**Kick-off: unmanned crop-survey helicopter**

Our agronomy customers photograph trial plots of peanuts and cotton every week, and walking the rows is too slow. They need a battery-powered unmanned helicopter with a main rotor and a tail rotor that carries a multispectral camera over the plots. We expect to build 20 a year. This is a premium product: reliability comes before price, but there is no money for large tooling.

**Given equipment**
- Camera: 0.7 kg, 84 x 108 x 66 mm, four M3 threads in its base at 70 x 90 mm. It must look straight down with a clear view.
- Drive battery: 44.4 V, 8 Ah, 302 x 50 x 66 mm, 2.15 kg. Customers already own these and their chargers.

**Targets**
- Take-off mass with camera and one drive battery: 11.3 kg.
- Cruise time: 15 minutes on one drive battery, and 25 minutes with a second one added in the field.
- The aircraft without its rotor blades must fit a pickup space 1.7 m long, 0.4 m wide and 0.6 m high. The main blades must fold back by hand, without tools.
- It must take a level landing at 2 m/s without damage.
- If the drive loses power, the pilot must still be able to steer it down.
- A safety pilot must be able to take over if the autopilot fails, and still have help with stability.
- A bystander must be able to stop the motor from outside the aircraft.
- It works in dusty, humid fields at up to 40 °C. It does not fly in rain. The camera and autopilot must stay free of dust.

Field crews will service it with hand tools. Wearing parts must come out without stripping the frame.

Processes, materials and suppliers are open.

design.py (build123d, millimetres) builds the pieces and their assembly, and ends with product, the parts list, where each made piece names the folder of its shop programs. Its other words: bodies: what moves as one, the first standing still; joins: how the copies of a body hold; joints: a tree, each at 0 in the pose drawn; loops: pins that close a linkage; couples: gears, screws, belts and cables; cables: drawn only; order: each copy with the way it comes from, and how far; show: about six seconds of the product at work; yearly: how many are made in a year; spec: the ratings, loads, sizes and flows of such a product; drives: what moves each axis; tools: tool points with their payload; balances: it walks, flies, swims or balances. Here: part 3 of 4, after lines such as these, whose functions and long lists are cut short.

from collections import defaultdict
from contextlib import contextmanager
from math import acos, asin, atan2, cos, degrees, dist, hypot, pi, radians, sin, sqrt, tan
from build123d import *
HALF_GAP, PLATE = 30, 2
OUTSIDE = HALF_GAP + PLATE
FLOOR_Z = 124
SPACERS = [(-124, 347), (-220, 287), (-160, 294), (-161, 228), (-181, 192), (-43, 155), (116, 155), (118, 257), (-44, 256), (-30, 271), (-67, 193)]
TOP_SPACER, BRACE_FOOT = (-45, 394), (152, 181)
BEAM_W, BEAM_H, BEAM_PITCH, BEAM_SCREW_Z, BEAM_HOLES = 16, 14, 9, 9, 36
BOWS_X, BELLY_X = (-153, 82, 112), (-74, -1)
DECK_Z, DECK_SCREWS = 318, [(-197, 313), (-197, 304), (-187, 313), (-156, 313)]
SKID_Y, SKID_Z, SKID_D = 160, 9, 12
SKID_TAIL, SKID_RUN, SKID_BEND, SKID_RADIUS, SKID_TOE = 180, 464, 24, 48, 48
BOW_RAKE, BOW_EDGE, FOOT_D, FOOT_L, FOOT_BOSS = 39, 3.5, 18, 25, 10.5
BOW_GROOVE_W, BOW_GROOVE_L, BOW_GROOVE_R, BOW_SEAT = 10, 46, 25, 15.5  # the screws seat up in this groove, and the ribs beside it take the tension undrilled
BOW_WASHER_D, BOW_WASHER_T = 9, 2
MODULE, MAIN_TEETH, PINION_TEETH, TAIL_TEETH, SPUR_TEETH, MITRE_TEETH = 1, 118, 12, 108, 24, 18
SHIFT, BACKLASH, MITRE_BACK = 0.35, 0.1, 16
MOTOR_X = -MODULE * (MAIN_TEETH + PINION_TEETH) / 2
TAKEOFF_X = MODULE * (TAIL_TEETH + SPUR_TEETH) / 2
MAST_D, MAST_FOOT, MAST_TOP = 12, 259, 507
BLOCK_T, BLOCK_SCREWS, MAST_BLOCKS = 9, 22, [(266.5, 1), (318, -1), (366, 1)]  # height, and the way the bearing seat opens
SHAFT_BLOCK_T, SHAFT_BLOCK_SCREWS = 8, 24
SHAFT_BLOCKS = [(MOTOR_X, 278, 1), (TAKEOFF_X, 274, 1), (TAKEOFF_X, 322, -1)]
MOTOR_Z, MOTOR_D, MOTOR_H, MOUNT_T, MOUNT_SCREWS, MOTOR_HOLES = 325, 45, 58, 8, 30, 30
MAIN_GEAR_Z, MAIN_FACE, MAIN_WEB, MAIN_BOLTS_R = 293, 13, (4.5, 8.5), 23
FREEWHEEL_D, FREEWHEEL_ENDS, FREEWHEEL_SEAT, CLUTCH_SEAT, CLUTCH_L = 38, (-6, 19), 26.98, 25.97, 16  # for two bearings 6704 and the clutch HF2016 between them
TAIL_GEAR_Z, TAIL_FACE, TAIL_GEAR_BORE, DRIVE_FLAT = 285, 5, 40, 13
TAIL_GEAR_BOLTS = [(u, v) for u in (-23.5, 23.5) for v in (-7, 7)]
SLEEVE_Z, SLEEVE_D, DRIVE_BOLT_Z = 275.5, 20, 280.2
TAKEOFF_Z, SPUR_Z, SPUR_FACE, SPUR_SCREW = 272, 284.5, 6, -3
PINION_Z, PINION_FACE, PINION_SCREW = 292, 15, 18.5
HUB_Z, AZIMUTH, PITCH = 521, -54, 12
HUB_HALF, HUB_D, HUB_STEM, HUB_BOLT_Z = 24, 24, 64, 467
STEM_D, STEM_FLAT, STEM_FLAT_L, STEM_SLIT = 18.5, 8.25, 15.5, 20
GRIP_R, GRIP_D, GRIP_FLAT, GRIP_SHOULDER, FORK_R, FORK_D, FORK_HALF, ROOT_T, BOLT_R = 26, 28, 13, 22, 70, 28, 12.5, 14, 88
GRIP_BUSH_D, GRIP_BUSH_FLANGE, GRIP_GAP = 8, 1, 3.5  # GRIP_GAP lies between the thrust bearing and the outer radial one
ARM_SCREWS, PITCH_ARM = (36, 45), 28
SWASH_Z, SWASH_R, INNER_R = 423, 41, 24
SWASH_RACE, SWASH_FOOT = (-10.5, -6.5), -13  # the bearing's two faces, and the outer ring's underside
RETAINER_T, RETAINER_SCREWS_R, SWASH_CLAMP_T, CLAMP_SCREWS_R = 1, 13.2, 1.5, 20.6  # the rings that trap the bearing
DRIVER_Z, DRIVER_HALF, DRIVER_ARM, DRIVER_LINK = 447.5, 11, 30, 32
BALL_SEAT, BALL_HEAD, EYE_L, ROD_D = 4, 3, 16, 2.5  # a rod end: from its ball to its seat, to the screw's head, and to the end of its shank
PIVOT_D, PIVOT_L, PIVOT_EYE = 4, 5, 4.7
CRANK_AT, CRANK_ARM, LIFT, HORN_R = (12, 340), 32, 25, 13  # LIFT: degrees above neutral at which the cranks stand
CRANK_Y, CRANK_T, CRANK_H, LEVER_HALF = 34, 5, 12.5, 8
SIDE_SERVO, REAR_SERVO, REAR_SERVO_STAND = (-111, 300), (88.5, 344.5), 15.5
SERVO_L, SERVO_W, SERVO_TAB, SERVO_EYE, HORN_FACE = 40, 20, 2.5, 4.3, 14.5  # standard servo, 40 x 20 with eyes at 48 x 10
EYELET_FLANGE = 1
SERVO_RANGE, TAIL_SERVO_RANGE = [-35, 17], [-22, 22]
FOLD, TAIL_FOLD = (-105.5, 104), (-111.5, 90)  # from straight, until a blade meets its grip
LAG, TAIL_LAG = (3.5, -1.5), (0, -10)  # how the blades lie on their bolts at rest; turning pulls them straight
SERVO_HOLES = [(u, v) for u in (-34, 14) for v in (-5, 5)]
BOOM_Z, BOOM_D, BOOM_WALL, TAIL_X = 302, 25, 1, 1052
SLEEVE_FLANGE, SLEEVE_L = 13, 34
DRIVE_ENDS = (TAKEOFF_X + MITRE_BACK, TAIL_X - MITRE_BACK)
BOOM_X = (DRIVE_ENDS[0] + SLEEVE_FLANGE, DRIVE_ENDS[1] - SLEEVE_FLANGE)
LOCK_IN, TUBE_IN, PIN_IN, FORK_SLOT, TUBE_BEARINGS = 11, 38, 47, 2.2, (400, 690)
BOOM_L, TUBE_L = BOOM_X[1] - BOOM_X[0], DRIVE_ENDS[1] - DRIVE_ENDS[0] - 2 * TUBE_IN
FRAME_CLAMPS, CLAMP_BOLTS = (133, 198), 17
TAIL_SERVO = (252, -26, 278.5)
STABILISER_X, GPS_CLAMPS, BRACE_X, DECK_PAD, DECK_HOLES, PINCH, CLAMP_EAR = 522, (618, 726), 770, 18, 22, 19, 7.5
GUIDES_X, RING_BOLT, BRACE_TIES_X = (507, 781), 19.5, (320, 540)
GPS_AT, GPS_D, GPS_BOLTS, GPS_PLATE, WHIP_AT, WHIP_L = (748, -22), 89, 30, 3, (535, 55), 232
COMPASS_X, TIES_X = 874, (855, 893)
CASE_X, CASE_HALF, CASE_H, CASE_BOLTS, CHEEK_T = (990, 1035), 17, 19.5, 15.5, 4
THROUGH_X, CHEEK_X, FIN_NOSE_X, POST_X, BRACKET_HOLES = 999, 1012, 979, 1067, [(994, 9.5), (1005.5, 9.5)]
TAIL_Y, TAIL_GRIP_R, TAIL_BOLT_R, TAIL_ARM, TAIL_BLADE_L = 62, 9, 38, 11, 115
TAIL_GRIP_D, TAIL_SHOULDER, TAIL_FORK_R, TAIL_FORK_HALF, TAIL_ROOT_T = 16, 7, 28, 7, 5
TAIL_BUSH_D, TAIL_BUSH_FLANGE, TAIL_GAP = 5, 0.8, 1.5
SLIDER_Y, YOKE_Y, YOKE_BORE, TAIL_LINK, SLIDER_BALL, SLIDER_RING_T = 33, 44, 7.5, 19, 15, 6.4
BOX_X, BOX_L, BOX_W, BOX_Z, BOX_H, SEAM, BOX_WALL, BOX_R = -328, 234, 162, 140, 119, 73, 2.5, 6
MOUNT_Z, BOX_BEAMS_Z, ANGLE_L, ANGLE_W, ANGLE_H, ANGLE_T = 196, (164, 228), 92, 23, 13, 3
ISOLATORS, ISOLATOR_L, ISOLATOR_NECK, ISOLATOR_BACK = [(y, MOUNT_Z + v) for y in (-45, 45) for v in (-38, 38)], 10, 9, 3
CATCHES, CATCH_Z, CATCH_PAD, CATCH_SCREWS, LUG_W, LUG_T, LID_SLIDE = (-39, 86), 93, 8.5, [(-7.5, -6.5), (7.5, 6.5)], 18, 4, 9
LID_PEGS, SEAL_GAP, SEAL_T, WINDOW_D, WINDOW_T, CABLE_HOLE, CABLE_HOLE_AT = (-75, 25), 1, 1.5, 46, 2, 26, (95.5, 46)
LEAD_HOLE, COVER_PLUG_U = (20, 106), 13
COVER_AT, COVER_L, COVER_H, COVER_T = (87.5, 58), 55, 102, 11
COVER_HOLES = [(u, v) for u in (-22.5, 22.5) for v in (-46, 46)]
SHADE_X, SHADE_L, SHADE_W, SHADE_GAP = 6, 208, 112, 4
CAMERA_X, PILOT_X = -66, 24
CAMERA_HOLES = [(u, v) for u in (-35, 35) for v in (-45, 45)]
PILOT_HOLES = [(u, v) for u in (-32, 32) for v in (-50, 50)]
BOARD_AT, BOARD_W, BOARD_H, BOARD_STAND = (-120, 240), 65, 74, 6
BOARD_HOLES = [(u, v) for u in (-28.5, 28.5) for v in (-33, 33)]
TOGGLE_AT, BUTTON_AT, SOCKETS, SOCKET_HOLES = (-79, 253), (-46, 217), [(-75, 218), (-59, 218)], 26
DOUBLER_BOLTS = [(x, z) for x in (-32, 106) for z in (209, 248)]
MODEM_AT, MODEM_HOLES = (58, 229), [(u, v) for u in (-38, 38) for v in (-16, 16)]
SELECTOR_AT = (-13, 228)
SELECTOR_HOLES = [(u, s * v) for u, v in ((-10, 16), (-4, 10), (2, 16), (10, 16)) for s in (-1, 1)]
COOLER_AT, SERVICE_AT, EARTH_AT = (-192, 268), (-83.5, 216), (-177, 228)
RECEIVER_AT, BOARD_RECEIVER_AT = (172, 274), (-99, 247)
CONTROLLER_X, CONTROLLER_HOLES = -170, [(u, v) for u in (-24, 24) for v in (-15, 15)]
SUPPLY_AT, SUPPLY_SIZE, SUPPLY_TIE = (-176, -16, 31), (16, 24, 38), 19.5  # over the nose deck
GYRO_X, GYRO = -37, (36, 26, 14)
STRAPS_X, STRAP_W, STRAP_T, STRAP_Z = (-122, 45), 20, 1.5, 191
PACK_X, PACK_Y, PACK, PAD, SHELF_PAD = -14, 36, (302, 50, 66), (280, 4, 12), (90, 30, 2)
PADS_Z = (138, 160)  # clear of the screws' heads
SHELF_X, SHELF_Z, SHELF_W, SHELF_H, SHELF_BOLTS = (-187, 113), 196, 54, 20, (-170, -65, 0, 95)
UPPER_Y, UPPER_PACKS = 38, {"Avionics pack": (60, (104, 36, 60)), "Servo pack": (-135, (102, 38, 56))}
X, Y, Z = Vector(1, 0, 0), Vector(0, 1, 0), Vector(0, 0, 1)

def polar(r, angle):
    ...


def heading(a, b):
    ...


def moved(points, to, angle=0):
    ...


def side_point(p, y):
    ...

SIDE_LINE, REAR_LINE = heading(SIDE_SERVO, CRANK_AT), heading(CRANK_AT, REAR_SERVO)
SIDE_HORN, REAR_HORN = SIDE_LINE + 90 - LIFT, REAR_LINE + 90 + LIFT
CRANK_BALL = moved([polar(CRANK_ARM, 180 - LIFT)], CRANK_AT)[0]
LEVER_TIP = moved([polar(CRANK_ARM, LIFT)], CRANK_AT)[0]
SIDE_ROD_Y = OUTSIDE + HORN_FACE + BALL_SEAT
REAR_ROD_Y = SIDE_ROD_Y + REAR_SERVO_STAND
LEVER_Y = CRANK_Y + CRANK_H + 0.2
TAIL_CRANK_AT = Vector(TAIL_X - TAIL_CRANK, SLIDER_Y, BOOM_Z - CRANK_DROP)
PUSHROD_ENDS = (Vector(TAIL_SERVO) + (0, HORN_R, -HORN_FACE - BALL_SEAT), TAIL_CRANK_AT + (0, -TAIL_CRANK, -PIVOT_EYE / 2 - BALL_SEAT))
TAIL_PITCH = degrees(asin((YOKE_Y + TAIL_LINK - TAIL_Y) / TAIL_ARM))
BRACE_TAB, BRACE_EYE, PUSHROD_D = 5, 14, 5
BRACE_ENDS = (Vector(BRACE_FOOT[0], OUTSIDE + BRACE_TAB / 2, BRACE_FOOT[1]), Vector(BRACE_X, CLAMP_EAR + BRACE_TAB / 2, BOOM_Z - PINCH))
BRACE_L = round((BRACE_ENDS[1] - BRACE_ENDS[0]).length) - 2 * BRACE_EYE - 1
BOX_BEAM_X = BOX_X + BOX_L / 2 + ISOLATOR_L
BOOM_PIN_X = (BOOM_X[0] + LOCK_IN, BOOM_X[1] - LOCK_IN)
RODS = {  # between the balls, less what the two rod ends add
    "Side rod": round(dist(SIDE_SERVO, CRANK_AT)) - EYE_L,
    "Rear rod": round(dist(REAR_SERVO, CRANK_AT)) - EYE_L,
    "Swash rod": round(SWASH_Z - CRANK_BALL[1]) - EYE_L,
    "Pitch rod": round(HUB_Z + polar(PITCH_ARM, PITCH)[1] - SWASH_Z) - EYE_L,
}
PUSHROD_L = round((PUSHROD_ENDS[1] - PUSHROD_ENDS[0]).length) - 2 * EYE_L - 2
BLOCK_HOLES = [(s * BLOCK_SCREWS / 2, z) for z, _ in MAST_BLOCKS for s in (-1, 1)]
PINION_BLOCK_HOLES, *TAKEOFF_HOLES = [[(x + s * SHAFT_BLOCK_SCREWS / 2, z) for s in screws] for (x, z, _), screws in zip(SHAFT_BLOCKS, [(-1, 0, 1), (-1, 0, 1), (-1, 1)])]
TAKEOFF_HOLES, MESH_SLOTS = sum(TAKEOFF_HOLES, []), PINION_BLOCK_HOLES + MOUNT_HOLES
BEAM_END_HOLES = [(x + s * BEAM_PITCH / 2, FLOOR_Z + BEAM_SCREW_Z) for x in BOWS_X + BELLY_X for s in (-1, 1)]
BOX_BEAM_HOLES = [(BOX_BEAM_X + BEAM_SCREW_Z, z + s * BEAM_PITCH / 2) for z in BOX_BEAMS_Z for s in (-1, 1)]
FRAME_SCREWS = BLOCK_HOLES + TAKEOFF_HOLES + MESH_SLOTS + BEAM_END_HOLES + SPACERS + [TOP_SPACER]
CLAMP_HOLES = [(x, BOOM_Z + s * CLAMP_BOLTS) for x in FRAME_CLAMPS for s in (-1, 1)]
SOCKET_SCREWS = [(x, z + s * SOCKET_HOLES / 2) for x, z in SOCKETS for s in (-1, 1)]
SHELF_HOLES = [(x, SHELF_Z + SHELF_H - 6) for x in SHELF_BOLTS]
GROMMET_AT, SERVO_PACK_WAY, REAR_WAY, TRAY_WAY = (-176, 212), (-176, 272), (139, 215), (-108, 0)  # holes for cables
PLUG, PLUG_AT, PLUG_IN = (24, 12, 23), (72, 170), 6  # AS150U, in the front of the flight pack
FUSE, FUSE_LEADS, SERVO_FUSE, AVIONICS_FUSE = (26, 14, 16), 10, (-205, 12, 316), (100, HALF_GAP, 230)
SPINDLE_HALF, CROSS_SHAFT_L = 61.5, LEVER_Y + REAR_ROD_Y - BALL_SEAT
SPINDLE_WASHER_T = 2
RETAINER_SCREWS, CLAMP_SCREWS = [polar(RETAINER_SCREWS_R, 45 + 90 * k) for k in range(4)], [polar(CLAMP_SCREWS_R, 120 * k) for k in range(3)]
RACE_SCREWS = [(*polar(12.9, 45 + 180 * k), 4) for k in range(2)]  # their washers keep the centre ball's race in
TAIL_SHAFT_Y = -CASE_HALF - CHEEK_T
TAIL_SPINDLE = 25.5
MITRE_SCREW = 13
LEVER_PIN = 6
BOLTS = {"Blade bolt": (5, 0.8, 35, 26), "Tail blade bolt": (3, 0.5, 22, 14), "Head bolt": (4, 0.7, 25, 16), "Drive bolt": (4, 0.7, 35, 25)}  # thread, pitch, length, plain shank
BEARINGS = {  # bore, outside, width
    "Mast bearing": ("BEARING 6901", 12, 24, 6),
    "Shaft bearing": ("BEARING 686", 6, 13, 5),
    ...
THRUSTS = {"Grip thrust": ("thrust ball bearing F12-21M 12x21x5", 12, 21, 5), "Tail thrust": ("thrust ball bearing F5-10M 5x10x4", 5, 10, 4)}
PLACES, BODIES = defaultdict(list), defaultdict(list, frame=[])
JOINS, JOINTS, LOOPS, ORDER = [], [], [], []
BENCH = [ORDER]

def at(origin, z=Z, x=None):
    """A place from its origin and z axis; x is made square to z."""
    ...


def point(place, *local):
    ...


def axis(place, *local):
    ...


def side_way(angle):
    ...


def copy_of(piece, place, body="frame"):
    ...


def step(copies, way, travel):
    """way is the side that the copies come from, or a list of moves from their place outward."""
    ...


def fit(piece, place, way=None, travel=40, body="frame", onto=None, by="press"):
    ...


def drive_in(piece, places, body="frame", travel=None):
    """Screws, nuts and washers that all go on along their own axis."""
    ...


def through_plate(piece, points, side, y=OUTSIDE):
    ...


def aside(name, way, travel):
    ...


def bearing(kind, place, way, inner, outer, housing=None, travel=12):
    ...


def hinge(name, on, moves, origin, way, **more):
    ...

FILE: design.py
def rod_end(centre, out, toward, carrier, body, eye="Rod end", ball="Link ball", first=False):
    """An eye with its captive ball; out is the way to the head of the ball's screw."""
    along = (toward - centre).normalized()
    step([copy_of(eye, at(centre, along, out), body), copy_of(ball, at(centre, out), carrier)], None if first else -along, 14)


def ball_screw(centre, out, carrier):
    drive_in("Cap screw M2.5x12", [at(centre + out * BALL_HEAD, out)], carrier)


def link(name, piece, one, other, way):
    """A threaded rod with two rod ends; one and other are (ball, way to its screw's head, body)."""
    along = (other[0] - one[0]).normalized()
    with aside(name, way, 25):
        fit(piece, at((one[0] + other[0]) / 2 - along * RODS[piece] / 2, along), body=name)
        for (centre, out, carrier), far in ((one, other), (other, one)):
            rod_end(centre, out, far[0], carrier, name)
    hook_up(name, one, other)


def hook_up(name, one, other):
    for end in (one, other):
        ball_screw(*end)
    JOINTS.append({"name": name, "type": "ball", "on": one[2], "moves": name, "at": one[0], "axis": (other[0] - one[0]).normalized()})
    LOOPS.append({"type": "ball", "between": [name, other[2]], "at": other[0]})


def thread_pushrod():
    """It goes in from the tail, through both guides, and then gets its front end."""
    (front, rear), name = PUSHROD_ENDS, "pushrod"
    along = (rear - front).normalized()
    with aside(name, [-0.4 * Z, along * (PUSHROD_L + 80)], 0):
        fit("Pushrod", at((front + rear) / 2 - along * PUSHROD_L / 2, along), body=name)
        fit("Stud M2.5x16", at(rear - along * 9, along), along, 12, name)
        rod_end(rear, -Z, front, "tail crank", name)
    fit("Stud M2.5x16", at(front + along * 9, -along), -along, 12, name)
    rod_end(front, -Z, rear, "tail servo", name)
    hook_up(name, (front, -Z, "tail servo"), (rear, -Z, "tail crank"))


def hang_blade(piece, name, grip, bolt, lag, limits, travel):
    """A blade in its fork, where the bolt's squeeze holds it."""
    blade = fit(piece, bolt * Rot(0, lag, 0), axis(bolt), travel, name)
    hinge(f"{name} fold", grip.lower().replace("-", " "), name, bolt.position, axis(bolt, 0, 1, 0), range=[end - lag for end in limits], holds_by=[grip, blade])
    if lag:
        STRAIGHT[f"{name} fold"] = -lag


def mitre(place, way, body):
    fit("Mitre gear", place, way, 16, body)
    drive_in("Set screw M3x4", [place * at((6.5, 0, MITRE_SCREW), X)], body)

def servo(name, place, turn, screw_length, under, about, limits, kind="Servo"):
    """A servo with its horn; under is the depth from its tabs to the nut plates."""
    out = axis(place)
    DRIVES[name] = [copy_of(f"{kind} case", place), output := copy_of(f"{kind} output", place, name)]
    step(DRIVES[name], out, 50)
    for u in (SERVO_HOLES[0][0], SERVO_HOLES[-1][0]):
        fit("Nut plate", place * Pos(u, 0, -under - 3), -out, 5)
    drive_in("Servo eyelet", [place * Pos(u, v, SERVO_TAB) for u, v in SERVO_HOLES], travel=10)
    drive_in(f"Cap screw M2.5x{screw_length}", [place * Pos(u, v, SERVO_TAB + EYELET_FLANGE) for u, v in SERVO_HOLES])
    fit("Servo horn", at(place.position, out, turn), out, 8, name, output)  # a spline, pushed on under the screw
    drive_in("Button screw M3x6", [place * Pos(0, 0, HORN_FACE)], name)
    hinge(name, "frame", name, point(place, 0, 0, 6), about, range=limits)


def side_servo(name, side):
    servo(name, at(side_point(SIDE_SERVO, side * OUTSIDE), side * Y, side_way(SIDE_LINE)), side_way(SIDE_HORN), 10, PLATE, Y, SERVO_RANGE)


def meshing(angle, teeth, other_teeth):
    """How far a tooth of the other gear stands off the line of centres."""
    return 180 / other_teeth - ((angle + 180 / teeth) % (360 / teeth) - 180 / teeth) * teeth / other_teeth


TAKEOFF_TURN = 180 + meshing(AZIMUTH, TAIL_TEETH, SPUR_TEETH) + 360 / SPUR_TEETH
MITRE_PITCH = 360 / MITRE_TEETH
TUBE_TURN = TAKEOFF_TURN + MITRE_PITCH / 2
TAIL_LEAN = MITRE_PITCH - (TUBE_TURN + 90 + MITRE_PITCH / 2) % -MITRE_PITCH
TUBE_X_DIR = Vector(0, *polar(1, TUBE_TURN)[::-1])
SPAN = Vector(*polar(1, AZIMUTH))
TAIL_SPAN, TAIL_TRAIL = side_way(90 + TAIL_LEAN), side_way(180 + TAIL_LEAN)
TAIL_AXLE, SWASH, CRANK = Vector(TAIL_X, 0, BOOM_Z), Vector(0, 0, SWASH_Z), side_point(CRANK_AT, 0)
on_mast = lambda z: at((0, 0, z), Z, SPAN)
on_boom = lambda x, across=Y: at((x, 0, BOOM_Z), X, across)
MAST_RINGS, DRIVES, STRAIGHT = [], {}, {}


def box_angle(side):
    fit("Box angle", at((BOX_BEAM_X, side * OUTSIDE, MOUNT_Z), X, -side * Z), side * Y, 10)
    through_plate("Button screw M3x10", BOX_BEAM_HOLES, side, OUTSIDE + ANGLE_T)


def build_nose_deck():
    deck = fit("Nose deck", Pos(0, 0, DECK_Z))
    fit("Speed controller", Pos(CONTROLLER_X, 0, DECK_Z), -X, 70)
    drive_in("Cap screw M3x8", [at((*p, DECK_Z - 3), -Z) for p in moved(CONTROLLER_HOLES, (CONTROLLER_X, 0))])
    fit("Servo fuse", at(SERVO_FUSE, -X, Z), -X, 15, onto=deck, by="glue")  # fuse holders and units of a few grams stick on foam tape
    supply = Pos(Vector(SUPPLY_AT) + Z * DECK_Z)
    step([unit := copy_of("Servo supply", supply), copy_of("Servo supply plugs", supply)], Z, 35)
    BENCH[-1].append({"put": [tie := copy_of("Supply tie", supply * Pos(0, 0, SUPPLY_TIE))], "in_place": "tied"})
    JOINS.extend([[tie, unit, "tie"], [tie, deck, "tie"]])


def build_frame():
    plate = fit("Right plate", at((0, OUTSIDE, 0), -Y, X))
    fit("Frame bush", at(CRANK + Y * OUTSIDE, -Y), Y, 10, onto=plate)
    step([copy_of("Grommet", at(side_point(p, OUTSIDE - PLATE / 2), Y)) for p in (SERVO_PACK_WAY, REAR_WAY)], Y, 6)
    fit("Avionics fuse", at(AVIONICS_FUSE, -Y, X), -Y, 10, onto=plate, by="glue")
    fit("Receiver", at(side_point(RECEIVER_AT, OUTSIDE), Y, X), Y, 10, onto=plate, by="glue")
    side_servo("right servo", 1)
    place = at(side_point(REAR_SERVO, OUTSIDE + REAR_SERVO_STAND), Y, X)
    step([copy_of("Servo stand", place * Pos(u, 0, -REAR_SERVO_STAND)) for u in (SERVO_HOLES[0][0], SERVO_HOLES[-1][0])], Y, 10)
    servo("rear servo", place, side_way(REAR_HORN), 25, REAR_SERVO_STAND + PLATE, -Y, SERVO_RANGE)
    for k, (z, opens) in enumerate(MAST_BLOCKS, 1):
        with aside(f"mast block {k}", -Y, 30):
            holder = fit("Mast block", at((0, 0, z), opens * Z, X))
            MAST_RINGS.append(bearing("Mast bearing", at((0, 0, z + opens * (BLOCK_T / 2 - 6)), opens * Z), opens * Z, "rotor", "frame", holder)[0])
    beams = [at((x, 0, FLOOR_Z), Z, X) for x in BOWS_X + BELLY_X] + [at((BOX_BEAM_X, 0, z), X, Z) for z in BOX_BEAMS_Z]
    step([copy_of("Beam", p) for p in beams], -Y, 30)
    step([copy_of("Spacer", at(side_point(p, -HALF_GAP), Y)) for p in SPACERS + [BRACE_FOOT]], -Y, 30)
    with aside("nose deck", -Y, 40):
        build_nose_deck()
    through_plate("Button screw M3x8", BLOCK_HOLES + BEAM_END_HOLES + SPACERS, 1)  # the mast blocks' screws are tightened once the mast has lined them up
    through_plate("Tapping screw 2.9x9.5", DECK_SCREWS, 1)
    box_angle(1)
    fit("Shelf", Pos(0, OUTSIDE, SHELF_Z), Y, 20)
    through_plate("Button screw M3x10", SHELF_HOLES, 1, OUTSIDE + PLATE)
    drive_in("Nut M3", [at(side_point(p, HALF_GAP), -Y, X) for p in SHELF_HOLES], travel=8)


def shaft_block(piece, x, z, opens, body, way=None):
    with aside(f"shaft block at {z}", way or -opens * Z, 30):
        holder = fit(piece, at((x, 0, z), opens * Z, X))
        return bearing("Shaft bearing", at((x, 0, z + opens * (SHAFT_BLOCK_T / 2 - 5)), opens * Z), opens * Z, body, "frame", holder)[0]


def build_drive():
    with aside("gear stack", -Y, 120):
        sleeve = fit("Clutch sleeve", on_mast(SLEEVE_Z), body="rotor")
        with aside("main gear", -Z, 45):  # locked, as under power; in autorotation the sleeve turns on in its two bearings
            hub, (low, high) = fit("Main gear hub", Pos(0, 0, MAIN_GEAR_Z), body="rotor"), FREEWHEEL_ENDS
            fit("Clutch cup", Pos(0, 0, MAIN_GEAR_Z + (low + high - CLUTCH_L) / 2), Z, 25, "rotor", hub)
            for z, way in ((low, -Z), (high, Z)):
                JOINS.append([bearing("Freewheel bearing", at((0, 0, MAIN_GEAR_Z + z), -way), way, "rotor", "rotor", hub)[0], sleeve, "press"])  # a push fit
            fit("Main gear", Pos(0, 0, MAIN_GEAR_Z), Z, 25, "rotor")
            drive_in("Button screw M3x8", [Pos(*polar(MAIN_BOLTS_R, 60 * k), MAIN_GEAR_Z + MAIN_WEB[1]) for k in range(6)], "rotor")
        with aside("tail gear", -Z, 20):
            fit("Tail gear hub", on_mast(SLEEVE_Z), body="rotor")
            fit("Tail gear", on_mast(TAIL_GEAR_Z), Z, 15, "rotor")
            drive_in("Button screw M3x12", [on_mast(TAIL_GEAR_Z + TAIL_FACE) * Pos(p) for p in TAIL_GEAR_BOLTS], "rotor")
    mast = fit("Mast", on_mast(MAST_FOOT), Z, 150, "rotor")
    JOINS.extend([ring_, mast, "press"] for ring_ in MAST_RINGS)  # a push fit, located by the collar and the clutch sleeve
    drive_in("Drive bolt", [on_mast(DRIVE_BOLT_Z) * at((0, -DRIVE_FLAT, 0), -Y)], "rotor", 38)
    drive_in("Nut M4", [on_mast(DRIVE_BOLT_Z) * at((0, DRIVE_FLAT, 0), Y, X)], "rotor", 11)
    top = MAST_BLOCKS[-1][0] + BLOCK_T / 2
    fit("Mast collar", Pos(0, 0, top), Z, 150, "rotor")
    drive_in("Set screw M4x4", [at((MAST_D / 2 + 4, 0, top + 4.3), X)], "rotor")

    turn = polar(1, TAKEOFF_TURN)
    with aside("tail take-off", X, 180):
        shaft = fit("Take-off shaft", at((TAKEOFF_X, 0, TAKEOFF_Z), Z, turn), body="take-off")
        fit("Spur", spur := at((TAKEOFF_X, 0, SPUR_Z), Z, turn), -Z, 30, "take-off")
        drive_in("Set screw M3x4", [spur * at((6.5, 0, SPUR_SCREW), X)], "take-off")
        mitre(at((TAKEOFF_X, 0, BOOM_Z), Z, turn), Z, "take-off")
        JOINS.extend([shaft_block(piece, *b, "take-off"), shaft, "press"] for piece, b in zip(("Shaft block", "Take-off block"), SHAFT_BLOCKS[1:]))  # push fits with retaining compound
    support = shaft_block("Shaft block", *SHAFT_BLOCKS[0], "motor", -Y)
    turn = polar(1, meshing(180, MAIN_TEETH, PINION_TEETH))
    with aside("motor", Z, 150):
        step([stator := copy_of("Motor stator", Pos(MOTOR_X, 0, MOTOR_Z)), rotor := copy_of("Motor rotor", at((MOTOR_X, 0, MOTOR_Z), Z, turn), "motor")], None, 0)
        fit("Motor mount", Pos(MOTOR_X, 0, MOTOR_Z - MOUNT_T), -Z, 60)
        drive_in("Cap screw M4x12", [at((MOTOR_X, s * MOTOR_HOLES / 2, MOTOR_Z - MOUNT_T), -Z) for s in (-1, 1)])
        fit("Pinion", pinion := at((MOTOR_X, 0, PINION_Z), Z, turn), -Z, 45, "motor")
        drive_in("Set screw M4x4", [pinion * at((6.5, 0, PINION_SCREW), X)], "motor")
    JOINS.append([support, rotor, "press"])  # a push fit, so the motor lifts out
    DRIVES["main rotor"] = [stator, rotor]
    fit("Spacer", at(side_point(TOP_SPACER, -HALF_GAP), Y), -Y, 70)
    through_plate("Button screw M3x8", TAKEOFF_HOLES + MESH_SLOTS + [TOP_SPACER], 1)
    hinge("main rotor", "frame", "rotor", (0, 0, MAST_BLOCKS[1][0]), -Z)
    hinge("motor", "frame", "motor", (MOTOR_X, 0, MOTOR_Z), -Z)
    hinge("take-off", "frame", "take-off", (TAKEOFF_X, 0, BOOM_Z), Z)


def build_rear_lever():
    tip, top = side_point(LEVER_TIP, 0), SWASH + X * SWASH_R
    up = (top - tip).normalized()
    with aside("cross shaft", -Y, 120):
        shaft = fit("Cross shaft", at(CRANK - Y * LEVER_Y, Y, X), body="rear lever")
        fit("Inner lever", at(CRANK, Y, side_way(LIFT)), -Y, 60, "rear lever")
        fit("Lever pin", at(CRANK - side_way(LIFT + 90) * 5, side_way(LIFT + 90)), side_way(LIFT + 90), 14, "rear lever", shaft)
        fit("A-arm", at(tip, up.cross(Y), up), up, 20, "A-arm")
        for s in (-1, 1):
            fit("Pivot screw", at(tip + Y * s * (LEVER_HALF + PIVOT_L), s * Y), s * Y, 12, "rear lever")
        fit("Stud M2.5x16", at(top - up * 7, up), up, 12, "A-arm")
        rod_end(top, X, tip, "swash outer", "A-arm")
    hinge("rear lever", "frame", "rear lever", CRANK, -Y)
    hinge("A-arm", "rear lever", "A-arm", tip, Y)
    LOOPS.append({"type": "ball", "between": ["A-arm", "swash outer"], "at": top})
    return shaft


def close_frame():
    inside = lambda p: at(side_point(p, -HALF_GAP), Y, X)
    with aside("left side", -Y, 80):
        plate = fit("Left plate", at((0, -HALF_GAP, 0), -Y, X))
        fit("Frame bush", at(CRANK - Y * OUTSIDE, Y), -Y, 10, onto=plate)
        fit("Grommet", at(side_point(GROMMET_AT, PLATE / 2 - OUTSIDE), Y), -Y, 6)
        fit("Doubler", at((0, -OUTSIDE, 0), -Y, X), -Y, 10)
        through_plate("Button screw M3x10", DOUBLER_BOLTS, -1, OUTSIDE + PLATE)
        through_plate("Nut M3", DOUBLER_BOLTS, 1, -HALF_GAP)
        fit("Data modem", inside(MODEM_AT), Y, 10)
        through_plate("Button screw M3x10", moved(MODEM_HOLES, MODEM_AT), -1, OUTSIDE + PLATE)
        fit("Command selector", inside(SELECTOR_AT), Y, 10)
        through_plate("Cap screw M2x8", moved(SELECTOR_HOLES, SELECTOR_AT), -1, OUTSIDE + PLATE)
        step([copy_of("Charge socket", inside(p)) for p in SOCKETS], Y, 10)
        through_plate("Cap screw M2x6", SOCKET_SCREWS, -1)
        fit("Regulator", inside(COOLER_AT), Y, 10, onto=plate, by="glue")
        fit("Receiver", at(side_point(RECEIVER_AT, -OUTSIDE), -Y, X), -Y, 10, onto=plate, by="glue")
        fit("Service socket", at(side_point(SERVICE_AT, -OUTSIDE), -Y, X), -Y, 10, onto=plate, by="glue")
        through_plate("Washer M3", [EARTH_AT], -1)
        through_plate("Button screw M3x8", [EARTH_AT], -1, OUTSIDE + 0.5)  # earths the cables' screens
        through_plate("Nut M3", [EARTH_AT], 1, -HALF_GAP)
        fit("Master switch", at(side_point(TOGGLE_AT, -HALF_GAP), -Y, X), Y, 25)
        through_plate("Panel nut", [TOGGLE_AT], -1)
        fit("Stop button", at(side_point(BUTTON_AT, -OUTSIDE), -Y, X), -Y, 25)
        through_plate("Panel nut", [BUTTON_AT], 1, -HALF_GAP)
        side_servo("left servo", -1)
        corners = moved(BOARD_HOLES, BOARD_AT)
        step([copy_of("Board post", at(side_point(p, -OUTSIDE), -Y)) for p in corners], -Y, 10)
        through_plate("Button screw M3x16", corners, 1, -HALF_GAP)  # the posts hold these as studs, so the board comes off from outside
        board = fit("Side board", at(side_point(BOARD_AT, -OUTSIDE - BOARD_STAND), -Y, X), -Y, 10)
        through_plate("Nut M3", corners, -1, OUTSIDE + BOARD_STAND + 1.6)
        fit("Receiver", at(side_point(BOARD_RECEIVER_AT, -OUTSIDE - BOARD_STAND - 1.6), -Y, Z), -Y, 10, onto=board, by="glue")
        through_plate("Cap screw M3x70", CLAMP_HOLES, -1)  # the clamps' halves hang on these, and the nuts stay slack until the boom is pinned
        for across in (-Y, Y):
            step([copy_of("Frame clamp", on_boom(x, across)) for x in FRAME_CLAMPS], Y, 75)
    through_plate("Button screw M3x8", FRAME_SCREWS, -1)
    through_plate("Tapping screw 2.9x9.5", DECK_SCREWS, -1)
    through_plate("Nut M3", CLAMP_HOLES, 1)
    box_angle(-1)


def build_landing_gear():
    under = FLOOR_Z - PLATE
    with aside("floor", -Z, 30):
        tray = fit("Tray", Pos(0, 0, under))
        fit("Gyro", Pos(GYRO_X, 0, FLOOR_Z), Z, 10, onto=tray, by="glue")  # on its damping tape
    fit("Grommet", Pos(*TRAY_WAY, under + PLATE / 2), -Z, 6)
    for k, x in enumerate(BOWS_X, 1):
        with aside(f"bow {k}", -Z, 20):
            bow = fit("Bow", Pos(x, 0, under))
            for s in (-1, 1):
                fit("Insert M3", at((x - BOW_RAKE, s * (SKID_Y - FOOT_BOSS), SKID_Z), -s * Y), -s * Y, 8, onto=bow)
    drive_in("Bow washer", seats := [at((x, s * BEAM_HOLES / 2, under - BOW_SEAT), -Z) for x in BOWS_X for s in (-1, 1)])
    drive_in("Cap screw M3x30", [place * Pos(0, 0, BOW_WASHER_T) for place in seats])
    fit("Power module", Pos(sum(BELLY_X) / 2, 0, under - 20), -Z, 20)
    drive_in("Cap screw M3x30", [at((x, s * BEAM_HOLES / 2, under - 20), -Z) for x in BELLY_X for s in (-1, 1)])
    for s in (-1, 1):
        skid = fit("Skid", heel := Pos(SKID_TAIL, s * SKID_Y, SKID_Z), -X, SKID_RUN - 60)
        toe = point(heel, -SKID_RUN, 0, SKID_RADIUS) + side_way(-90 - SKID_BEND) * SKID_RADIUS + side_way(180 - SKID_BEND) * SKID_TOE
        for end, out in ((heel.position, X), (toe, side_way(180 - SKID_BEND))):
            fit("Skid cap", at(end, out), out, 12, onto=skid)
        drive_in("Set screw M3x4", [at((x - BOW_RAKE, s * (SKID_Y - SKID_D / 2 - 4), SKID_Z), -s * Y) for x in BOWS_X])


def build_swashplate():
    pivot = (0, DRIVER_Z)
    reach = dist(pivot, (INNER_R, SWASH_Z))
    raised = heading(pivot, (INNER_R, SWASH_Z)) + degrees(acos((DRIVER_ARM**2 + reach**2 - DRIVER_LINK**2) / (2 * DRIVER_ARM * reach)))
    out, up = polar(DRIVER_ARM, raised)
    sides = [(f"driver arm {k}", f"driver link {k}", SPAN * s, Z.cross(SPAN) * s, SPAN * s * out + Z * (DRIVER_Z + up)) for k, s in ((1, 1), (2, -1))]
    with aside("swashplate", Z, 110):
        inner = fit("Swash inner ring", on_mast(SWASH_Z), body="swash inner")
        step([copy_of("Swash ball", Pos(SWASH), "swash ball"), race := copy_of("Swash race", Pos(SWASH), "swash inner")], Z, 15)
        JOINS.append([race, inner, "press"])
        drive_in("Washer M2", keepers := [on_mast(SWASH_Z) * Pos(p) for p in RACE_SCREWS], "swash inner", 6)
        drive_in("Cap screw M2x4", [p * Pos(0, 0, 0.3) for p in keepers], "swash inner")
        for _, body, span, across, elbow in sides:
            ball = SWASH + span * INNER_R
            down = (ball - elbow).normalized()
            with aside(body, span, 20):
                fit("Driver link", at(elbow, across, down), body=body)
                fit("Stud M2.5x16", at(ball - down * 7.5, down), down, 12, body)
                rod_end(ball, span, elbow, "swash inner", body)
            ball_screw(ball, span, "swash inner")
        low, high = (SWASH + Z * z for z in SWASH_RACE)
        with aside("swash outer", -Z, 25):
            outer = fit("Swash outer ring", Pos(SWASH), body="swash outer")
            JOINS.append([bearing("Swash bearing", Pos(low), Z, "swash inner", "swash outer", outer, 20)[0], inner, "press"])
            fit("Swash clamp", Pos(high), Z, 20, "swash outer")
            drive_in("Cap screw M2x8", [at(SWASH + (*p, SWASH_FOOT), -Z) for p in CLAMP_SCREWS], "swash outer")
        fit("Swash retainer", on_mast(low.Z - RETAINER_T), -Z, 10, "swash inner")
        drive_in("Cap screw M2x6", [on_mast(low.Z - RETAINER_T) * at(p, -Z) for p in RETAINER_SCREWS], "swash inner")
    ball_screw(SWASH + X * SWASH_R, X, "swash outer")
    fit("Driver", on_mast(DRIVER_Z), Z, 80, "rotor", "Mast-1", "clamp")
    drive_in("Cap screw M2.5x10", [on_mast(DRIVER_Z) * at((10.5, -5, 0), -Y)], "rotor")
    JOINTS.append({"name": "collective", "type": "slide", "on": "rotor", "moves": "swash ball", "at": SWASH, "axis": Z})
    JOINTS.append({"name": "cyclic", "type": "ball", "on": "swash ball", "moves": "swash inner", "at": SWASH, "axis": Z})
    hinge("swash bearing", "swash inner", "swash outer", SWASH - Z * 10.5, Z)
    for arm, body, span, across, elbow in sides:
        root = Z * DRIVER_Z
        fit("Driver arm", at(root + across * (DRIVER_HALF + (PIVOT_L - PIVOT_EYE) / 2), across, elbow - root), across, 6, arm)
        for p, holder in ((root, "rotor"), (elbow, body)):
            fit("Pivot screw", at(p + across * (DRIVER_HALF + PIVOT_L), across), across, 12, holder)
        hinge(arm, "rotor", arm, root + across * (DRIVER_HALF + PIVOT_L / 2), across)
        hinge(body, arm, body, elbow + across * (DRIVER_HALF + PIVOT_L / 2), across)
        LOOPS.append({"type": "ball", "between": [body, "swash inner"], "at": SWASH + span * INNER_R})


def grip_bearings(kind, thrust, spacer, place, grip, body, hub_body, shoulder, gap):
    """Inner radial, thrust bearing, spacer and outer radial bearing; gives the first one's inner ring."""
    span, race = axis(place), THRUSTS[thrust][3]
    inner = bearing(kind, place, -span, hub_body, body, grip)[0]
    step([copy_of(f"{thrust} grip race", place * Pos(0, 0, shoulder), body), copy_of(f"{thrust} spindle race", place * Pos(0, 0, shoulder), hub_body)], span, 60)
    fit(spacer, place * Pos(0, 0, shoulder + race), span, 60, hub_body)
    bearing(kind, place * Pos(0, 0, shoulder + race + gap), span, hub_body, body, grip, 60)
    return inner


def fork_bushes(piece, bolt, grip, body):
    for side in (-1, 1):
        fit(piece, bush := bolt * at((0, 0, 0), side * Y), axis(bush), 10, body, grip)


BLADE_PLACES = [at((0, 0, HUB_Z), SPAN * s, Z.cross(SPAN) * s) * Rot(0, 0, -PITCH) for s in (1, -1)]


def build_head():
    with aside("rotor head", Z, 70):
        hub = fit("Hub", on_mast(HUB_Z), body="rotor")
        dampers = [fit("Damper", p * Pos(0, 0, HUB_HALF - 10), axis(p), 15, "rotor", hub) for p in BLADE_PLACES]
        spindle = fit("Spindle", BLADE_PLACES[0] * Pos(0, 0, -SPINDLE_HALF), SPAN, 100, "rotor")
        JOINS.extend([damper, spindle, "press"] for damper in dampers)  # the spindle can teeter 1.5 degrees in the rubber
        for k, place in enumerate(BLADE_PLACES, 1):
            body, span = f"grip {k}", axis(place)
            fit("Damper washer", place * Pos(0, 0, HUB_HALF), span, 45, "rotor")
            with aside(body, span, 70):
                grip = fit("Grip", place * Pos(0, 0, GRIP_R), body=body)
                JOINS.append([grip_bearings("Grip bearing", "Grip thrust", "Grip spacer", place * Pos(0, 0, GRIP_R), grip, body, "rotor", GRIP_SHOULDER, GRIP_GAP), spindle, "press"])  # a push fit
                fork_bushes("Grip bush", place * Pos(0, 0, BOLT_R), grip, body)
                fit("Pitch arm", place * at((0, 0, 0), -Y, Z), axis(place, -1, 0, 0), 10, body)
                drive_in("Cap screw M3x8", [place * at((-GRIP_FLAT - 4, 0, r), -X) for r in ARM_SCREWS], body)
            drive_in("Spindle washer", [place * Pos(0, 0, SPINDLE_HALF)], "rotor", 50)
            drive_in("Cap screw M6x16", [place * Pos(0, 0, SPINDLE_HALF + SPINDLE_WASHER_T)], "rotor", 60)
            hinge(f"pitch {k}", "rotor", body, point(place, 0, 0, GRIP_R + 17), -span)
    drive_in("Head bolt", [on_mast(HUB_BOLT_Z) * at((0, -STEM_FLAT, 0), -Y)], "rotor", 28)
    drive_in("Nut M4", [on_mast(HUB_BOLT_Z) * at((0, STEM_FLAT, 0), Y, X)], "rotor")
    JOINS.append([hub, "Mast-1", "clamp"])
    for k, place in enumerate(BLADE_PLACES, 1):
        span = axis(place)
        lead = span.cross(Z)
        link(f"pitch link {k}", "Pitch rod", (SWASH + lead * INNER_R, lead, "swash inner"), (point(place, -PITCH_ARM, 0, 0), -span, f"grip {k}"), lead)


def fit_blades():
    for k, place in enumerate(BLADE_PLACES, 1):
        bolt = place * Pos(0, 0, BOLT_R)
        hang_blade("Main blade", f"blade {k}", f"Grip-{k}", bolt, LAG[k - 1], FOLD, 40)
        drive_in("Blade bolt", [bolt * at((0, FORK_HALF + GRIP_BUSH_FLANGE, 0), Y)], f"grip {k}", 38)
        drive_in("Nut M5", [bolt * at((0, -FORK_HALF - GRIP_BUSH_FLANGE, 0), -Y, Z)], f"grip {k}")


def push_pull(name, servo_at, turn, y, crank):
    out = Y if y > 0 else -Y
    for k, s in ((1, 1), (2, -1)):
        arm = side_way(turn) * s * HORN_R
        link(f"{name} rod {k}", "Rear rod" if name == "rear" else "Side rod", (side_point(servo_at, y) + arm, out, f"{name} servo"), (side_point(CRANK_AT, y) + arm, out, crank), out)


def build_controls(shaft):
    for name, s in (("left", -1), ("right", 1)):
        crank, out = f"{name} crank", Y * s
        with aside(crank, out, 40):
            arm = fit(crank.capitalize(), at(CRANK + out * CRANK_Y, out, X), body=crank)
            fit("Crank bush", at(CRANK + out * CRANK_Y, out), -out, 18, crank, arm)
        hinge(crank, "rear lever", crank, CRANK + out * (CRANK_Y + CRANK_H / 2), Y)
        radial = Vector(*polar(1, 120 * s))
        link(f"{name} swash link", "Swash rod", (side_point(CRANK_BALL, s * (CRANK_Y + CRANK_T + BALL_SEAT)), out, crank), (SWASH + radial * SWASH_R, radial, "swash outer"), out)
        push_pull(name, SIDE_SERVO, SIDE_HORN, s * SIDE_ROD_Y, crank)
    drive_in("Washer M3", [at(CRANK - Y * LEVER_Y, -Y)], "rear lever")
    drive_in("Button screw M3x8", [at(CRANK - Y * (LEVER_Y + 0.5), -Y)], "rear lever")
    fit("Outer lever", at(CRANK + Y * (REAR_ROD_Y - BALL_SEAT), -Y, side_way(REAR_HORN)), Y, 20, "rear lever")
    across = side_way(REAR_HORN + 90)
    fit("Lever pin", at(CRANK + Y * (LEVER_Y + LEVER_PIN) - across * 5, across), -across, 14, "rear lever", shaft)
    push_pull("rear", REAR_SERVO, REAR_HORN, REAR_ROD_Y, "rear lever")


def build_boom():
    boom = fit("Boom", on_boom(BOOM_X[0], Z))
    with aside("torque tube", X, TUBE_L + 40):
        shaft = fit("Torque tube", on_boom(DRIVE_ENDS[0] + TUBE_IN, TUBE_X_DIR), body="torque tube")
        for x, way in zip(TUBE_BEARINGS, (-X, X)):
            rings = bearing("Tube bearing", on_boom(x - 2), way, "torque tube", "frame", travel=330)
            JOINS.extend([[rings[0], shaft, "glue"], [holder := fit("Bearing holder", on_boom(x - 5), way, 330, onto=rings[1]), boom, "press"]])
        for x in (DRIVE_ENDS[0] + PIN_IN, DRIVE_ENDS[1] - PIN_IN):
            fit("Drive pin", at(Vector(x, 0, BOOM_Z) - TUBE_X_DIR * 4, TUBE_X_DIR), TUBE_X_DIR, 12, "torque tube", shaft)
    for name, x, inward in (("front drive", DRIVE_ENDS[0], X), ("rear drive", DRIVE_ENDS[1], -X)):
        face = at((x, 0, BOOM_Z), inward, TUBE_X_DIR)
        with aside(name, -inward, 60):
            sleeve = fit("Bearing sleeve", at((x, 0, BOOM_Z), inward, Z))
            rings = [bearing("Shaft bearing", face * Pos(0, 0, z), way, "torque tube", "frame", sleeve)[0] for z, way in ((0, -inward), (SLEEVE_L - 5, inward))]
            coupler = fit("Coupler", face, inward, 60, "torque tube")
            JOINS.extend([ring_, coupler, "glue"] for ring_ in rings)
            mitre(face * Pos(0, 0, -MITRE_BACK), -inward, "torque tube")
    hinge("torque tube", "frame", "torque tube", (TUBE_BEARINGS[0], 0, BOOM_Z), -X)
    clamps = [("Servo clamp", TAIL_SERVO[0] - SERVO_HOLES[k][0]) for k in (-1, 0)] + [("Deck clamp", x) for x in (STABILISER_X, *GPS_CLAMPS, BRACE_X)]
    for piece, x in sorted(clamps + list(zip(("Front guide", "Rear guide"), GUIDES_X)), key=lambda clamp: clamp[1]):
        fit(piece, on_boom(x), X, TAIL_X - x + 10, onto=boom, by="clamp")
    ears = [(x, RING_BOLT) for _, x in clamps[:2]] + [(x, -RING_BOLT) for x in GUIDES_X]
    drive_in("Cap screw M2.5x12", [at((*p, BOOM_Z + 4.5), Z) for p in ears])
    drive_in("Nut M2.5", [at((*p, BOOM_Z - 4.5), -Z, X) for p in ears])
    through_plate("Cap screw M3x20", pinches := [(x, BOOM_Z - PINCH) for _, x in clamps[2:-1]], -1, CLAMP_EAR)
    through_plate("Nut M3", pinches, 1, CLAMP_EAR)
    return boom

def build_tail(boom):
    fit("Tail case", on_boom(CASE_X[0]), X, 70, onto=boom, by="clamp")
    drive_in("Rear boom pin", [Pos(BOOM_PIN_X[1], 0, BOOM_Z + CASE_H)])
    outer, rings = CASE_HALF + CHEEK_T, []
    for s in (1, -1):
        with aside(f"cheek {'right' if s > 0 else 'left'}", s * Y, 20):
            cheek = fit("Tail cheek", at(TAIL_AXLE + Y * s * outer, -s * Y, X))
            rings.append(bearing("Tail bearing", at(TAIL_AXLE + Y * s * (CASE_HALF - 1), s * Y), -s * Y, "tail rotor", "frame", cheek)[0])
        if s > 0:
            fit("Tail post", at((POST_X, -CASE_HALF, BOOM_Z), Y), -Y, 20)
            with aside("tail shaft", -Y, 100):
                shaft = fit("Tail shaft", at(TAIL_AXLE + Y * TAIL_SHAFT_Y, Y, TAIL_TRAIL), body="tail rotor")
                mitre(at(TAIL_AXLE, -Y, TAIL_TRAIL), -Y, "tail rotor")
                fit("Tail sleeve", at(TAIL_AXLE - Y * 6, Y), Y, 80, "tail rotor")
        through_plate("Button screw M3x10", [(CHEEK_X, BOOM_Z + v * CASE_BOLTS) for v in (-1, 1)] + [(POST_X, BOOM_Z)], s, outer)
    JOINS.extend([ring_, shaft, "press"] for ring_ in rings)  # push fits with retaining compound
    fit("Fin", at((THROUGH_X, -outer, BOOM_Z), -Y, X), -Y, 10)
    through_plate("Button screw M3x6", [(FIN_NOSE_X, BOOM_Z)], -1, outer + PLATE)
    through_plate("Cap screw M3x50", bolts := [(THROUGH_X, BOOM_Z + v * CASE_BOLTS) for v in (-1, 1)], -1, outer + PLATE)
    through_plate("Nut M3", bolts, 1, outer)
    hinge("tail rotor", "frame", "tail rotor", TAIL_AXLE, Y)

    middle = TAIL_AXLE + Y * SLIDER_Y
    with aside("tail slider", Y, 50):
        slider = fit("Slider", at(middle, Y), body="slider")
        with aside("slider ring", Y, 25):
            holder = fit("Slider ring", at(middle, Y, -Z), body="slider ring")
            JOINS.extend([bearing("Slider bearing", at(middle + Y * s * 4, -s * Y), s * Y, "slider", "slider ring", holder)[0], slider, "press"] for s in (-1, 1))
        fit("Yoke", at(TAIL_AXLE + Y * YOKE_Y, -Y, TAIL_TRAIL), Y, 18, "slider", slider)
    JOINTS.append({"name": "tail slider", "type": "slide", "on": "tail rotor", "moves": "slider", "at": middle, "axis": Y})
    hinge("slider ring", "slider", "slider ring", middle, Y)
    centre = TAIL_AXLE + Y * TAIL_Y
    grips = [at(centre, TAIL_SPAN * s, TAIL_TRAIL * s) * Rot(0, 0, -TAIL_PITCH) for s in (1, -1)]
    with aside("tail head", Y, 20):
        hub = fit("Tail hub", at(centre, TAIL_SPAN, TAIL_TRAIL), body="tail rotor")
        for k, place in enumerate(grips, 1):
            body, span, bolt = f"tail grip {k}", axis(place), place * Pos(0, 0, TAIL_BOLT_R)
            with aside(body, span, 25):
                grip = fit("Tail grip", place * Pos(0, 0, TAIL_GRIP_R), body=body)
                JOINS.append([grip_bearings("Tail grip bearing", "Tail thrust", "Tail spacer", place * Pos(0, 0, TAIL_GRIP_R), grip, body, "tail rotor", TAIL_SHOULDER, TAIL_GAP), hub, "press"])  # a push fit
            drive_in("Washer M3", [place * Pos(0, 0, TAIL_SPINDLE)], "tail rotor", 25)
            drive_in("Button screw M3x8", [place * Pos(0, 0, TAIL_SPINDLE + 0.5)], "tail rotor", 30)
            fork_bushes("Tail bush", bolt, grip, body)
            hang_blade("Tail blade", f"tail blade {k}", grip, bolt, TAIL_LAG[k - 1], TAIL_FOLD, 20)
            drive_in("Tail blade bolt", [bolt * at((0, TAIL_FORK_HALF + TAIL_BUSH_FLANGE, 0), Y)], body, 25)
            drive_in("Nut M3", [bolt * at((0, -TAIL_FORK_HALF - TAIL_BUSH_FLANGE, 0), -Y, Z)], body)
            hinge(f"tail pitch {k}", "tail rotor", body, point(place, 0, 0, TAIL_GRIP_R + 8), -span)
    drive_in("Set screw M3x4", [at(centre + TAIL_TRAIL * 6.5, TAIL_TRAIL)], "tail rotor")
    for k, (place, s) in enumerate(zip(grips, (1, -1)), 1):
        body, span, reach = f"tail link {k}", axis(place), TAIL_GRIP_R - BALL_SEAT
        ball, pivot = point(place, TAIL_ARM, 0, reach), TAIL_AXLE + Y * YOKE_Y + TAIL_TRAIL * s * TAIL_ARM + span * reach
        with aside(body, TAIL_TRAIL * s, 15):
            rod_end(ball, -span, pivot, f"tail grip {k}", body, "Tail link", "Tail link ball", True)
        ball_screw(ball, -span, f"tail grip {k}")
        fit("Pivot screw", at(pivot + span * PIVOT_L / 2, span), span, 12, "slider")
        hinge(body, "slider", body, pivot, span)
        LOOPS.append({"type": "ball", "between": [body, f"tail grip {k}"], "at": ball})

    ball = middle - Z * SLIDER_BALL
    fit("Crank bracket", Pos(TAIL_CRANK_AT + Z * PIVOT_L / 2), -Z, 10)
    drive_in("Button screw M3x10", [at((*p, TAIL_CRANK_AT.Z + PIVOT_L / 2), -Z) for p in BRACKET_HOLES])
    with aside("tail crank", -Z, 15):
        crank = fit("Tail crank", Pos(TAIL_CRANK_AT), body="tail crank")
        step([cup := copy_of("Ball cup", at(ball, -Z), "tail crank"), copy_of("Cup ball", at(ball, -Z), "slider ring")], Z, 10)
        JOINS.append([cup, crank, "press"])
    drive_in("Cap screw M2.5x10", [at(ball - Z * BALL_HEAD, -Z)], "slider ring", 25)
    fit("Pivot screw", at(TAIL_CRANK_AT - Z * PIVOT_L / 2, -Z), -Z, 12)
    hinge("tail crank", "frame", "tail crank", TAIL_CRANK_AT, Z)
    LOOPS.append({"type": "ball", "between": ["tail crank", "slider ring"], "at": ball})


def rig_boom(boom):
    drive_in("Front boom pin", [Pos(BOOM_PIN_X[0], 0, SHAFT_BLOCKS[2][1] + SHAFT_BLOCK_T / 2)], travel=22)
    JOINS.extend([clamp, boom, "clamp"] for clamp in BODIES["frame"] if clamp.startswith("Frame clamp"))
    for s, name in ((-1, "left brace"), (1, "right brace")):
        foot, head = (Vector(p.X, s * p.Y, p.Z) for p in BRACE_ENDS)
        along = (head - foot).normalized()
        square = Y * s - along * along.dot(Y * s)
        with aside(name, s * Y, 8):
            stay = fit("Brace", at((foot + head) / 2 - along * BRACE_L / 2, along))
            for p, v in ((foot, 1), (head, -1)):
                fit("Brace end", at(p, square * v, along * v), -along * v, 30, onto=stay, by="glue")
        through_plate("Button screw M3x16", [BRACE_FOOT], s, OUTSIDE + BRACE_TAB)
        for x in BRACE_TIES_X:
            BENCH[-1].append({"put": [tie := copy_of("Brace tie", at(foot + along * (x - foot.X) / along.X, along, (0, 5 * s, -3)))], "in_place": "tied"})
            JOINS.append([tie, stay, "tie"])
    through_plate("Cap screw M3x30", [(BRACE_X, BOOM_Z - PINCH)], -1, CLAMP_EAR + BRACE_TAB)
    through_plate("Nut M3", [(BRACE_X, BOOM_Z - PINCH)], 1, CLAMP_EAR + BRACE_TAB)
    servo("tail servo", at(TAIL_SERVO, -Z, -X), Y, 12, 4, Z, TAIL_SERVO_RANGE, "Tail servo")
    thread_pushrod()
    pad = BOOM_Z + DECK_PAD
    fit("Stabiliser", Pos(STABILISER_X, 0, pad), Z, 10)
    fit("GPS plate", Pos(*GPS_AT, pad), Z, 10)
    drive_in("Tapping screw 2.9x9.5", [Pos(x, s * DECK_HOLES / 2, pad + (GPS_PLATE if x in GPS_CLAMPS else PLATE)) for x in (STABILISER_X, *GPS_CLAMPS) for s in (-1, 1)])
    fit("GPS antenna", Pos(*GPS_AT, pad + GPS_PLATE), Z, 40)
    drive_in("Cap screw M3x12", [Pos(*p, pad + GPS_PLATE + 8) for p in moved([polar(GPS_BOLTS, 90 * k) for k in range(4)], GPS_AT)], travel=25)
    fit("Rod antenna", Pos(*WHIP_AT, pad), -Z, 20)
    fit("Antenna nut", Pos(*WHIP_AT, pad + PLATE), Z, 15)
    compass = fit("Magnetometer", at((COMPASS_X, BOOM_D / 2, BOOM_Z), Y, X), Y, 15)
    for x in TIES_X:
        BENCH[-1].append({"put": [tie := copy_of("Cable tie", on_boom(x))], "in_place": "tied"})
        JOINS.extend([[tie, boom, "tie"], [tie, compass, "tie"]])


def build_box():
    box = Pos(BOX_X, 0, BOX_Z)
    drive_in("Isolator", [at((BOX_BEAM_X, *p), -X) for p in ISOLATORS], travel=8)
    with aside("box", -X, 30):
        tub = fit("Box tub", box)
        for p in ISOLATORS:
            fit("Insert M3", at((BOX_X + BOX_L / 2, *p), X), X, 8, onto=tub)
        fit("Window", box * Pos(CAMERA_X, 0), -Z, 8, onto=tub, by="glue")
        fit("Box grommet", box * at(side_point(CABLE_HOLE_AT, (BOX_WALL - BOX_W) / 2), Y), -Y, 6)
        fit("Box seal", box, Z, 50, onto=tub, by="glue")
    for y, z in ISOLATORS:
        behind, way_in = at((BOX_BEAM_X + ANGLE_T + ISOLATOR_BACK, y, z), X), [30 * X, Y * 2 * y]
        fit("Snubbing washer", behind, way_in)
        fit("Cap screw M3x25", behind * Pos(0, 0, 1), way_in)
    for piece, x, feet in (("Camera", CAMERA_X, CAMERA_HOLES), ("Autopilot", PILOT_X, PILOT_HOLES)):
        unit = fit(piece, box * Pos(x, 0, 10), Z, 120)
        drive_in("Button screw M3x16", [box * at(p, -Z) for p in moved(feet, (x, 0))])
    fit("Inertial unit", box * Pos(PILOT_X, 0, 50), Z, 80, onto=unit, by="glue")
    with aside("plug cover", -Y, 10):
        holder = fit("Plug cover", cover := box * at(side_point(COVER_AT, -BOX_W / 2), -Y, X))
        fit("Cover plug", cover * at((COVER_PLUG_U, COVER_H / 2, 4.5), Y, X), Z, 10, onto=holder, by="glue")
    drive_in("Tapping screw 2.9x19", [cover * Pos(*p, COVER_T) for p in COVER_HOLES])
    with aside("lid", [-LID_SLIDE * Y, 6 * Z, -20 * X, 60 * Z], 0):
        lid = fit("Box lid", box, body="lid")
        fit("Shade", box * Pos(SHADE_X, 0, BOX_H + SHADE_GAP), Z, 10, "lid", lid, "glue")
    catches = {f"catch {k}": box * at((x, BOX_W / 2, CATCH_Z), Y, X) for k, x in enumerate(CATCHES, 1)}
    for name, place in catches.items():
        step(unit := [copy_of("Catch", place), copy_of("Catch stud", place, name)], Y, 20)
        BENCH[-1][-1]["turn"] = {"at": place.position, "axis": Y, "angle": 90}
        drive_in("Tapping screw 2.9x9.5", [place * Pos(*p, PLATE) for p in CATCH_SCREWS])
        hinge(name, "frame", name, place.position, Y, range=[0, 90], holds_by=unit)
    JOINTS.append({"name": "lid", "type": "slide", "on": "frame", "moves": "lid", "at": point(box, 0, 0, BOX_H), "axis": -Y, "range": [0, LID_SLIDE],
                   "after": dict.fromkeys(catches, 90), "lifts_off": True})


def strap_on(piece, x, *held):
    BENCH[-1].append({"put": [band := copy_of(piece, at((x, 0, 0), X, Y))], "in_place": "threaded"})
    JOINS.extend([band, other, "tie"] for other in held)  # drawn through a buckle, and closed by hook and loop


def fit_packs():
    """One flight pack gives 18 minutes of cruise, and sets the weight 16 mm right of the mast, which 1.3 degrees of cyclic trim out.
    A second one on the empty left ledge gives 32 minutes. The straps press each pack onto a hook-and-loop pad, which holds it lengthwise."""
    for z in PADS_Z:
        fit("Pack pad", Pos(PACK_X, OUTSIDE + PAD[1] / 2, z), Y, 10, onto="Right plate-1", by="glue")
    pack = fit("Flight pack", Pos(PACK_X, PACK_Y + PACK[1] / 2, FLOOR_Z), Y, 70)
    fit("Pack plug", Pos(PACK_X - PACK[0] / 2 + PLUG_IN - PLUG[0] / 2, *PLUG_AT), -X, 10, onto=pack)  # its sprung contacts hold it
    for x in STRAPS_X:
        strap_on("Pack strap", x, pack, "Tray-1")
        strap_on("Slack strap", x, "Tray-1")
    for (piece, (x, size)), strap_x in zip(UPPER_PACKS.items(), STRAPS_X[::-1]):
        fit("Shelf pad", seat_ := Pos(x, UPPER_Y + size[1] / 2, SHELF_Z + PLATE), Z, 10, onto="Shelf-1", by="glue")
        pack = fit(piece, seat_ * Pos(0, 0, SHELF_PAD[2]), Y, 60)
        strap_on(f"{piece} strap", strap_x, pack, "Shelf-1")


build_frame()
build_drive()
CROSS_SHAFT_COPY = build_rear_lever()
close_frame()
build_landing_gear()
build_swashplate()
build_head()
build_controls(CROSS_SHAFT_COPY)
with aside("boom", X, 160):
    BOOM_COPY = build_boom()
    build_tail(BOOM_COPY)
rig_boom(BOOM_COPY)
build_box()
fit_packs()
fit_blades()


def thread(d, pitch, start, end, male=False):
    return {"male": male, "d": d, "pitch": pitch, "from": start, "to": end}


def tapped(points, d=3, pitch=0.5, depth=7):
    return [thread(d, pitch, (*p, 0), (*p, depth)) for p in points]


def made(material, finish, *names, **more):
    return {n: {"folder": n.lower().replace(" ", "_").replace("-", "_"), "material": material, "finish": finish, **more} for n in names}


def bought(name, material, finish, grams, **more):
    return {"bought": name, "material": material, "finish": finish, "grams": grams, **more}


BLACK, NYLON, STEEL = "#17181a anodised", "#1d1e21 plastic", "stainless steel"
ZINC_FLAKE = "zinc flake steel"  # ISO 10683, for bolts of class 12.9
ALLOY, HARD_ALLOY, BEARING_STEEL = "aluminium 6061-T6", "aluminium 7075-T6", "bearing steel 100Cr6"
STANDARDS = {"Cap screw": "ISO4762", "Button screw": "ISO7380", "Tapping screw": "TAPPING", "Set screw": "ISO4026", "Nut": "ISO10511", "Washer": "ISO7089",
             "Stud": "ROD"}
MOTOR = "brushless outrunner motor 44.4 V 450 rpm/V 3000 W, 6 mm shaft"
SERVO = "digital brushless servo 40x20, 7.4 V 2.5 A, 2.2 N m, 0.07 s/60 deg"
TAIL_SERVO_UNIT = "digital brushless tail servo 40x20, 7.4 V 2 A, 1 N m, 0.05 s/60 deg"
ROD_END, TAIL_LINK_UNIT, SWASH_BALL = "rod end M2.5 with captive 6 mm ball", "tail pitch link 19 mm with captive 6 mm ball", "swashplate centre ball 22x10, sliding on a 12 mm mast"
SUPPLY = "switching servo regulator 7.4 V 20 A with two T plugs"
BALL_CUP, CATCH = "pitch lever ball cup 8x2.6 with captive 6 mm ball", "captive quarter-turn wing catch with sprung detent, flange 22x20"
WEBBING = "hook-and-loop battery strap 20 mm"

PIECES = {
    **made(HARD_ALLOY, "#1c1e1d anodised", "Left plate", "Right plate", "Doubler", "Tray", "Fin", "Stabiliser", "GPS plate"),
    **made(HARD_ALLOY, BLACK, "Hub", "Grip", "Pitch arm", "Tail grip", "Swash inner ring", "Swash outer ring", "Pushrod"),
    **made(ALLOY, BLACK, "Beam", "Spacer", "Board post", "Mast block", "Shaft block", "Take-off block", "Motor mount", "Mast collar", "Tail gear hub", "Main gear hub", "Driver",
           "Driver arm", "Driver link", "Left crank", "Right crank", "Inner lever", "Outer lever", "Nut plate", "Servo stand", "Boom", "Torque tube",
           "Bearing sleeve", "Brace", "Tail case", "Tail cheek", "Tail post", "Yoke", "Slider ring", "Tail crank", "Crank bracket", "Skid"),
    **made("aluminium 5052-H32", BLACK, "Shelf", "Box angle"),
    **made("ABS", "#34363a plastic", "Shade"),
    **made("PA12", NYLON, "Nose deck", "Frame clamp", "Deck clamp", "Servo clamp", "Front guide", "Rear guide", "Brace end", "Box tub", "Box lid", "Plug cover"),
    **made("PA6 cast", "#3b3e46 plastic", "Bow"),
    **made("acetal (POM)", NYLON, "Main gear", "Tail gear", "A-arm"),
    **made("alloy steel 42CrMo4", "steel", "Spindle", "Spindle washer", "Grip spacer", "Tail spacer"),
    **made(BEARING_STEEL, "steel", "Clutch sleeve"),
    **made("stainless steel 420", STEEL, "Mast", "Tail shaft", "Take-off shaft", "Coupler", "Cross shaft", "Tail hub"),
    **made("stainless steel 303", STEEL, "Spur", "Grip bush", "Tail bush"),
    **made("stainless steel 304", STEEL, *RODS, "Swash retainer", "Swash clamp"),
    **made("phosphor bronze", "bronze", "Frame bush", "Crank bush"),
    **made("brass C360", "brass", "Slider", "Tail sleeve", "Damper washer"),
    **made("FR4", "dark green", "Side board"),
    **{name: {"bought": f"{STANDARDS[kind]} {size}", "finish": STEEL} for name in PLACES for kind, _, size in [name.rpartition(" ")] if kind in STANDARDS and size != "plate"},
    "Cap screw M6x16": {"bought": "ISO4762 M6x16", "finish": ZINC_FLAKE},  # class 12.9: it holds a blade
    "Cap screw M3x30": {"bought": "ISO4762 M3x30", "finish": ZINC_FLAKE},  # class 12.9: two hold each bow
    **{name: bought(f"shanked socket bolt M{d}x{length}, {plain} plain, class 12.9, zinc flake", "alloy steel 42CrMo4", ZINC_FLAKE, round(d * d * (length + 2.5 * d) * 0.006, 1),
                    threads=[thread(d, pitch, (0, 0, -plain), (0, 0, -length), True)]) for name, (d, pitch, length, plain) in BOLTS.items()},
    "Lever pin": bought("spring pin ISO 8752 2x10", "stainless spring steel 301", STEEL, 0.15),
    "Drive pin": bought("spring pin ISO 8752 2x8", "stainless spring steel 301", STEEL, 0.12),
    "Nut M2.5": {"bought": "ISO4032 M2.5", "finish": STEEL},
    "Insert M3": {"bought": "INSERT M3x4"},
    **{f"{kind} {part} ring": {"bought": name} if name.startswith("BEARING") else bought(name, BEARING_STEEL, "steel", round((d * d - bore * bore) * width * 0.0021, 1))
       for kind, (name, bore, d, width) in BEARINGS.items() for part in ("inner", "outer")},
    **{f"{kind} {part} race": bought(name, BEARING_STEEL, "steel", round((d * d - bore * bore) * width * 0.0019, 1))
       for kind, (name, bore, d, width) in THRUSTS.items() for part in ("grip", "spindle")},
    "Clutch cup": bought("one-way roller clutch HF2016, 20x26x16, 28 N m", BEARING_STEEL, "steel", 17),
    "Damper": bought("head damper 12x18x10, 80 Shore A", "rubber NBR", "black rubber", 1.5),
    "Bearing holder": bought("torque tube bearing holder 14x23x10", "rubber NBR", "black rubber", 3),
    "Grommet": bought("cable grommet for a 16 mm hole in 2 mm plate", "rubber EPDM", "black rubber", 0.6),
    "Box grommet": bought("cable grommet for a 26 mm hole in a 2.5 mm wall", "rubber EPDM", "black rubber", 1.2),
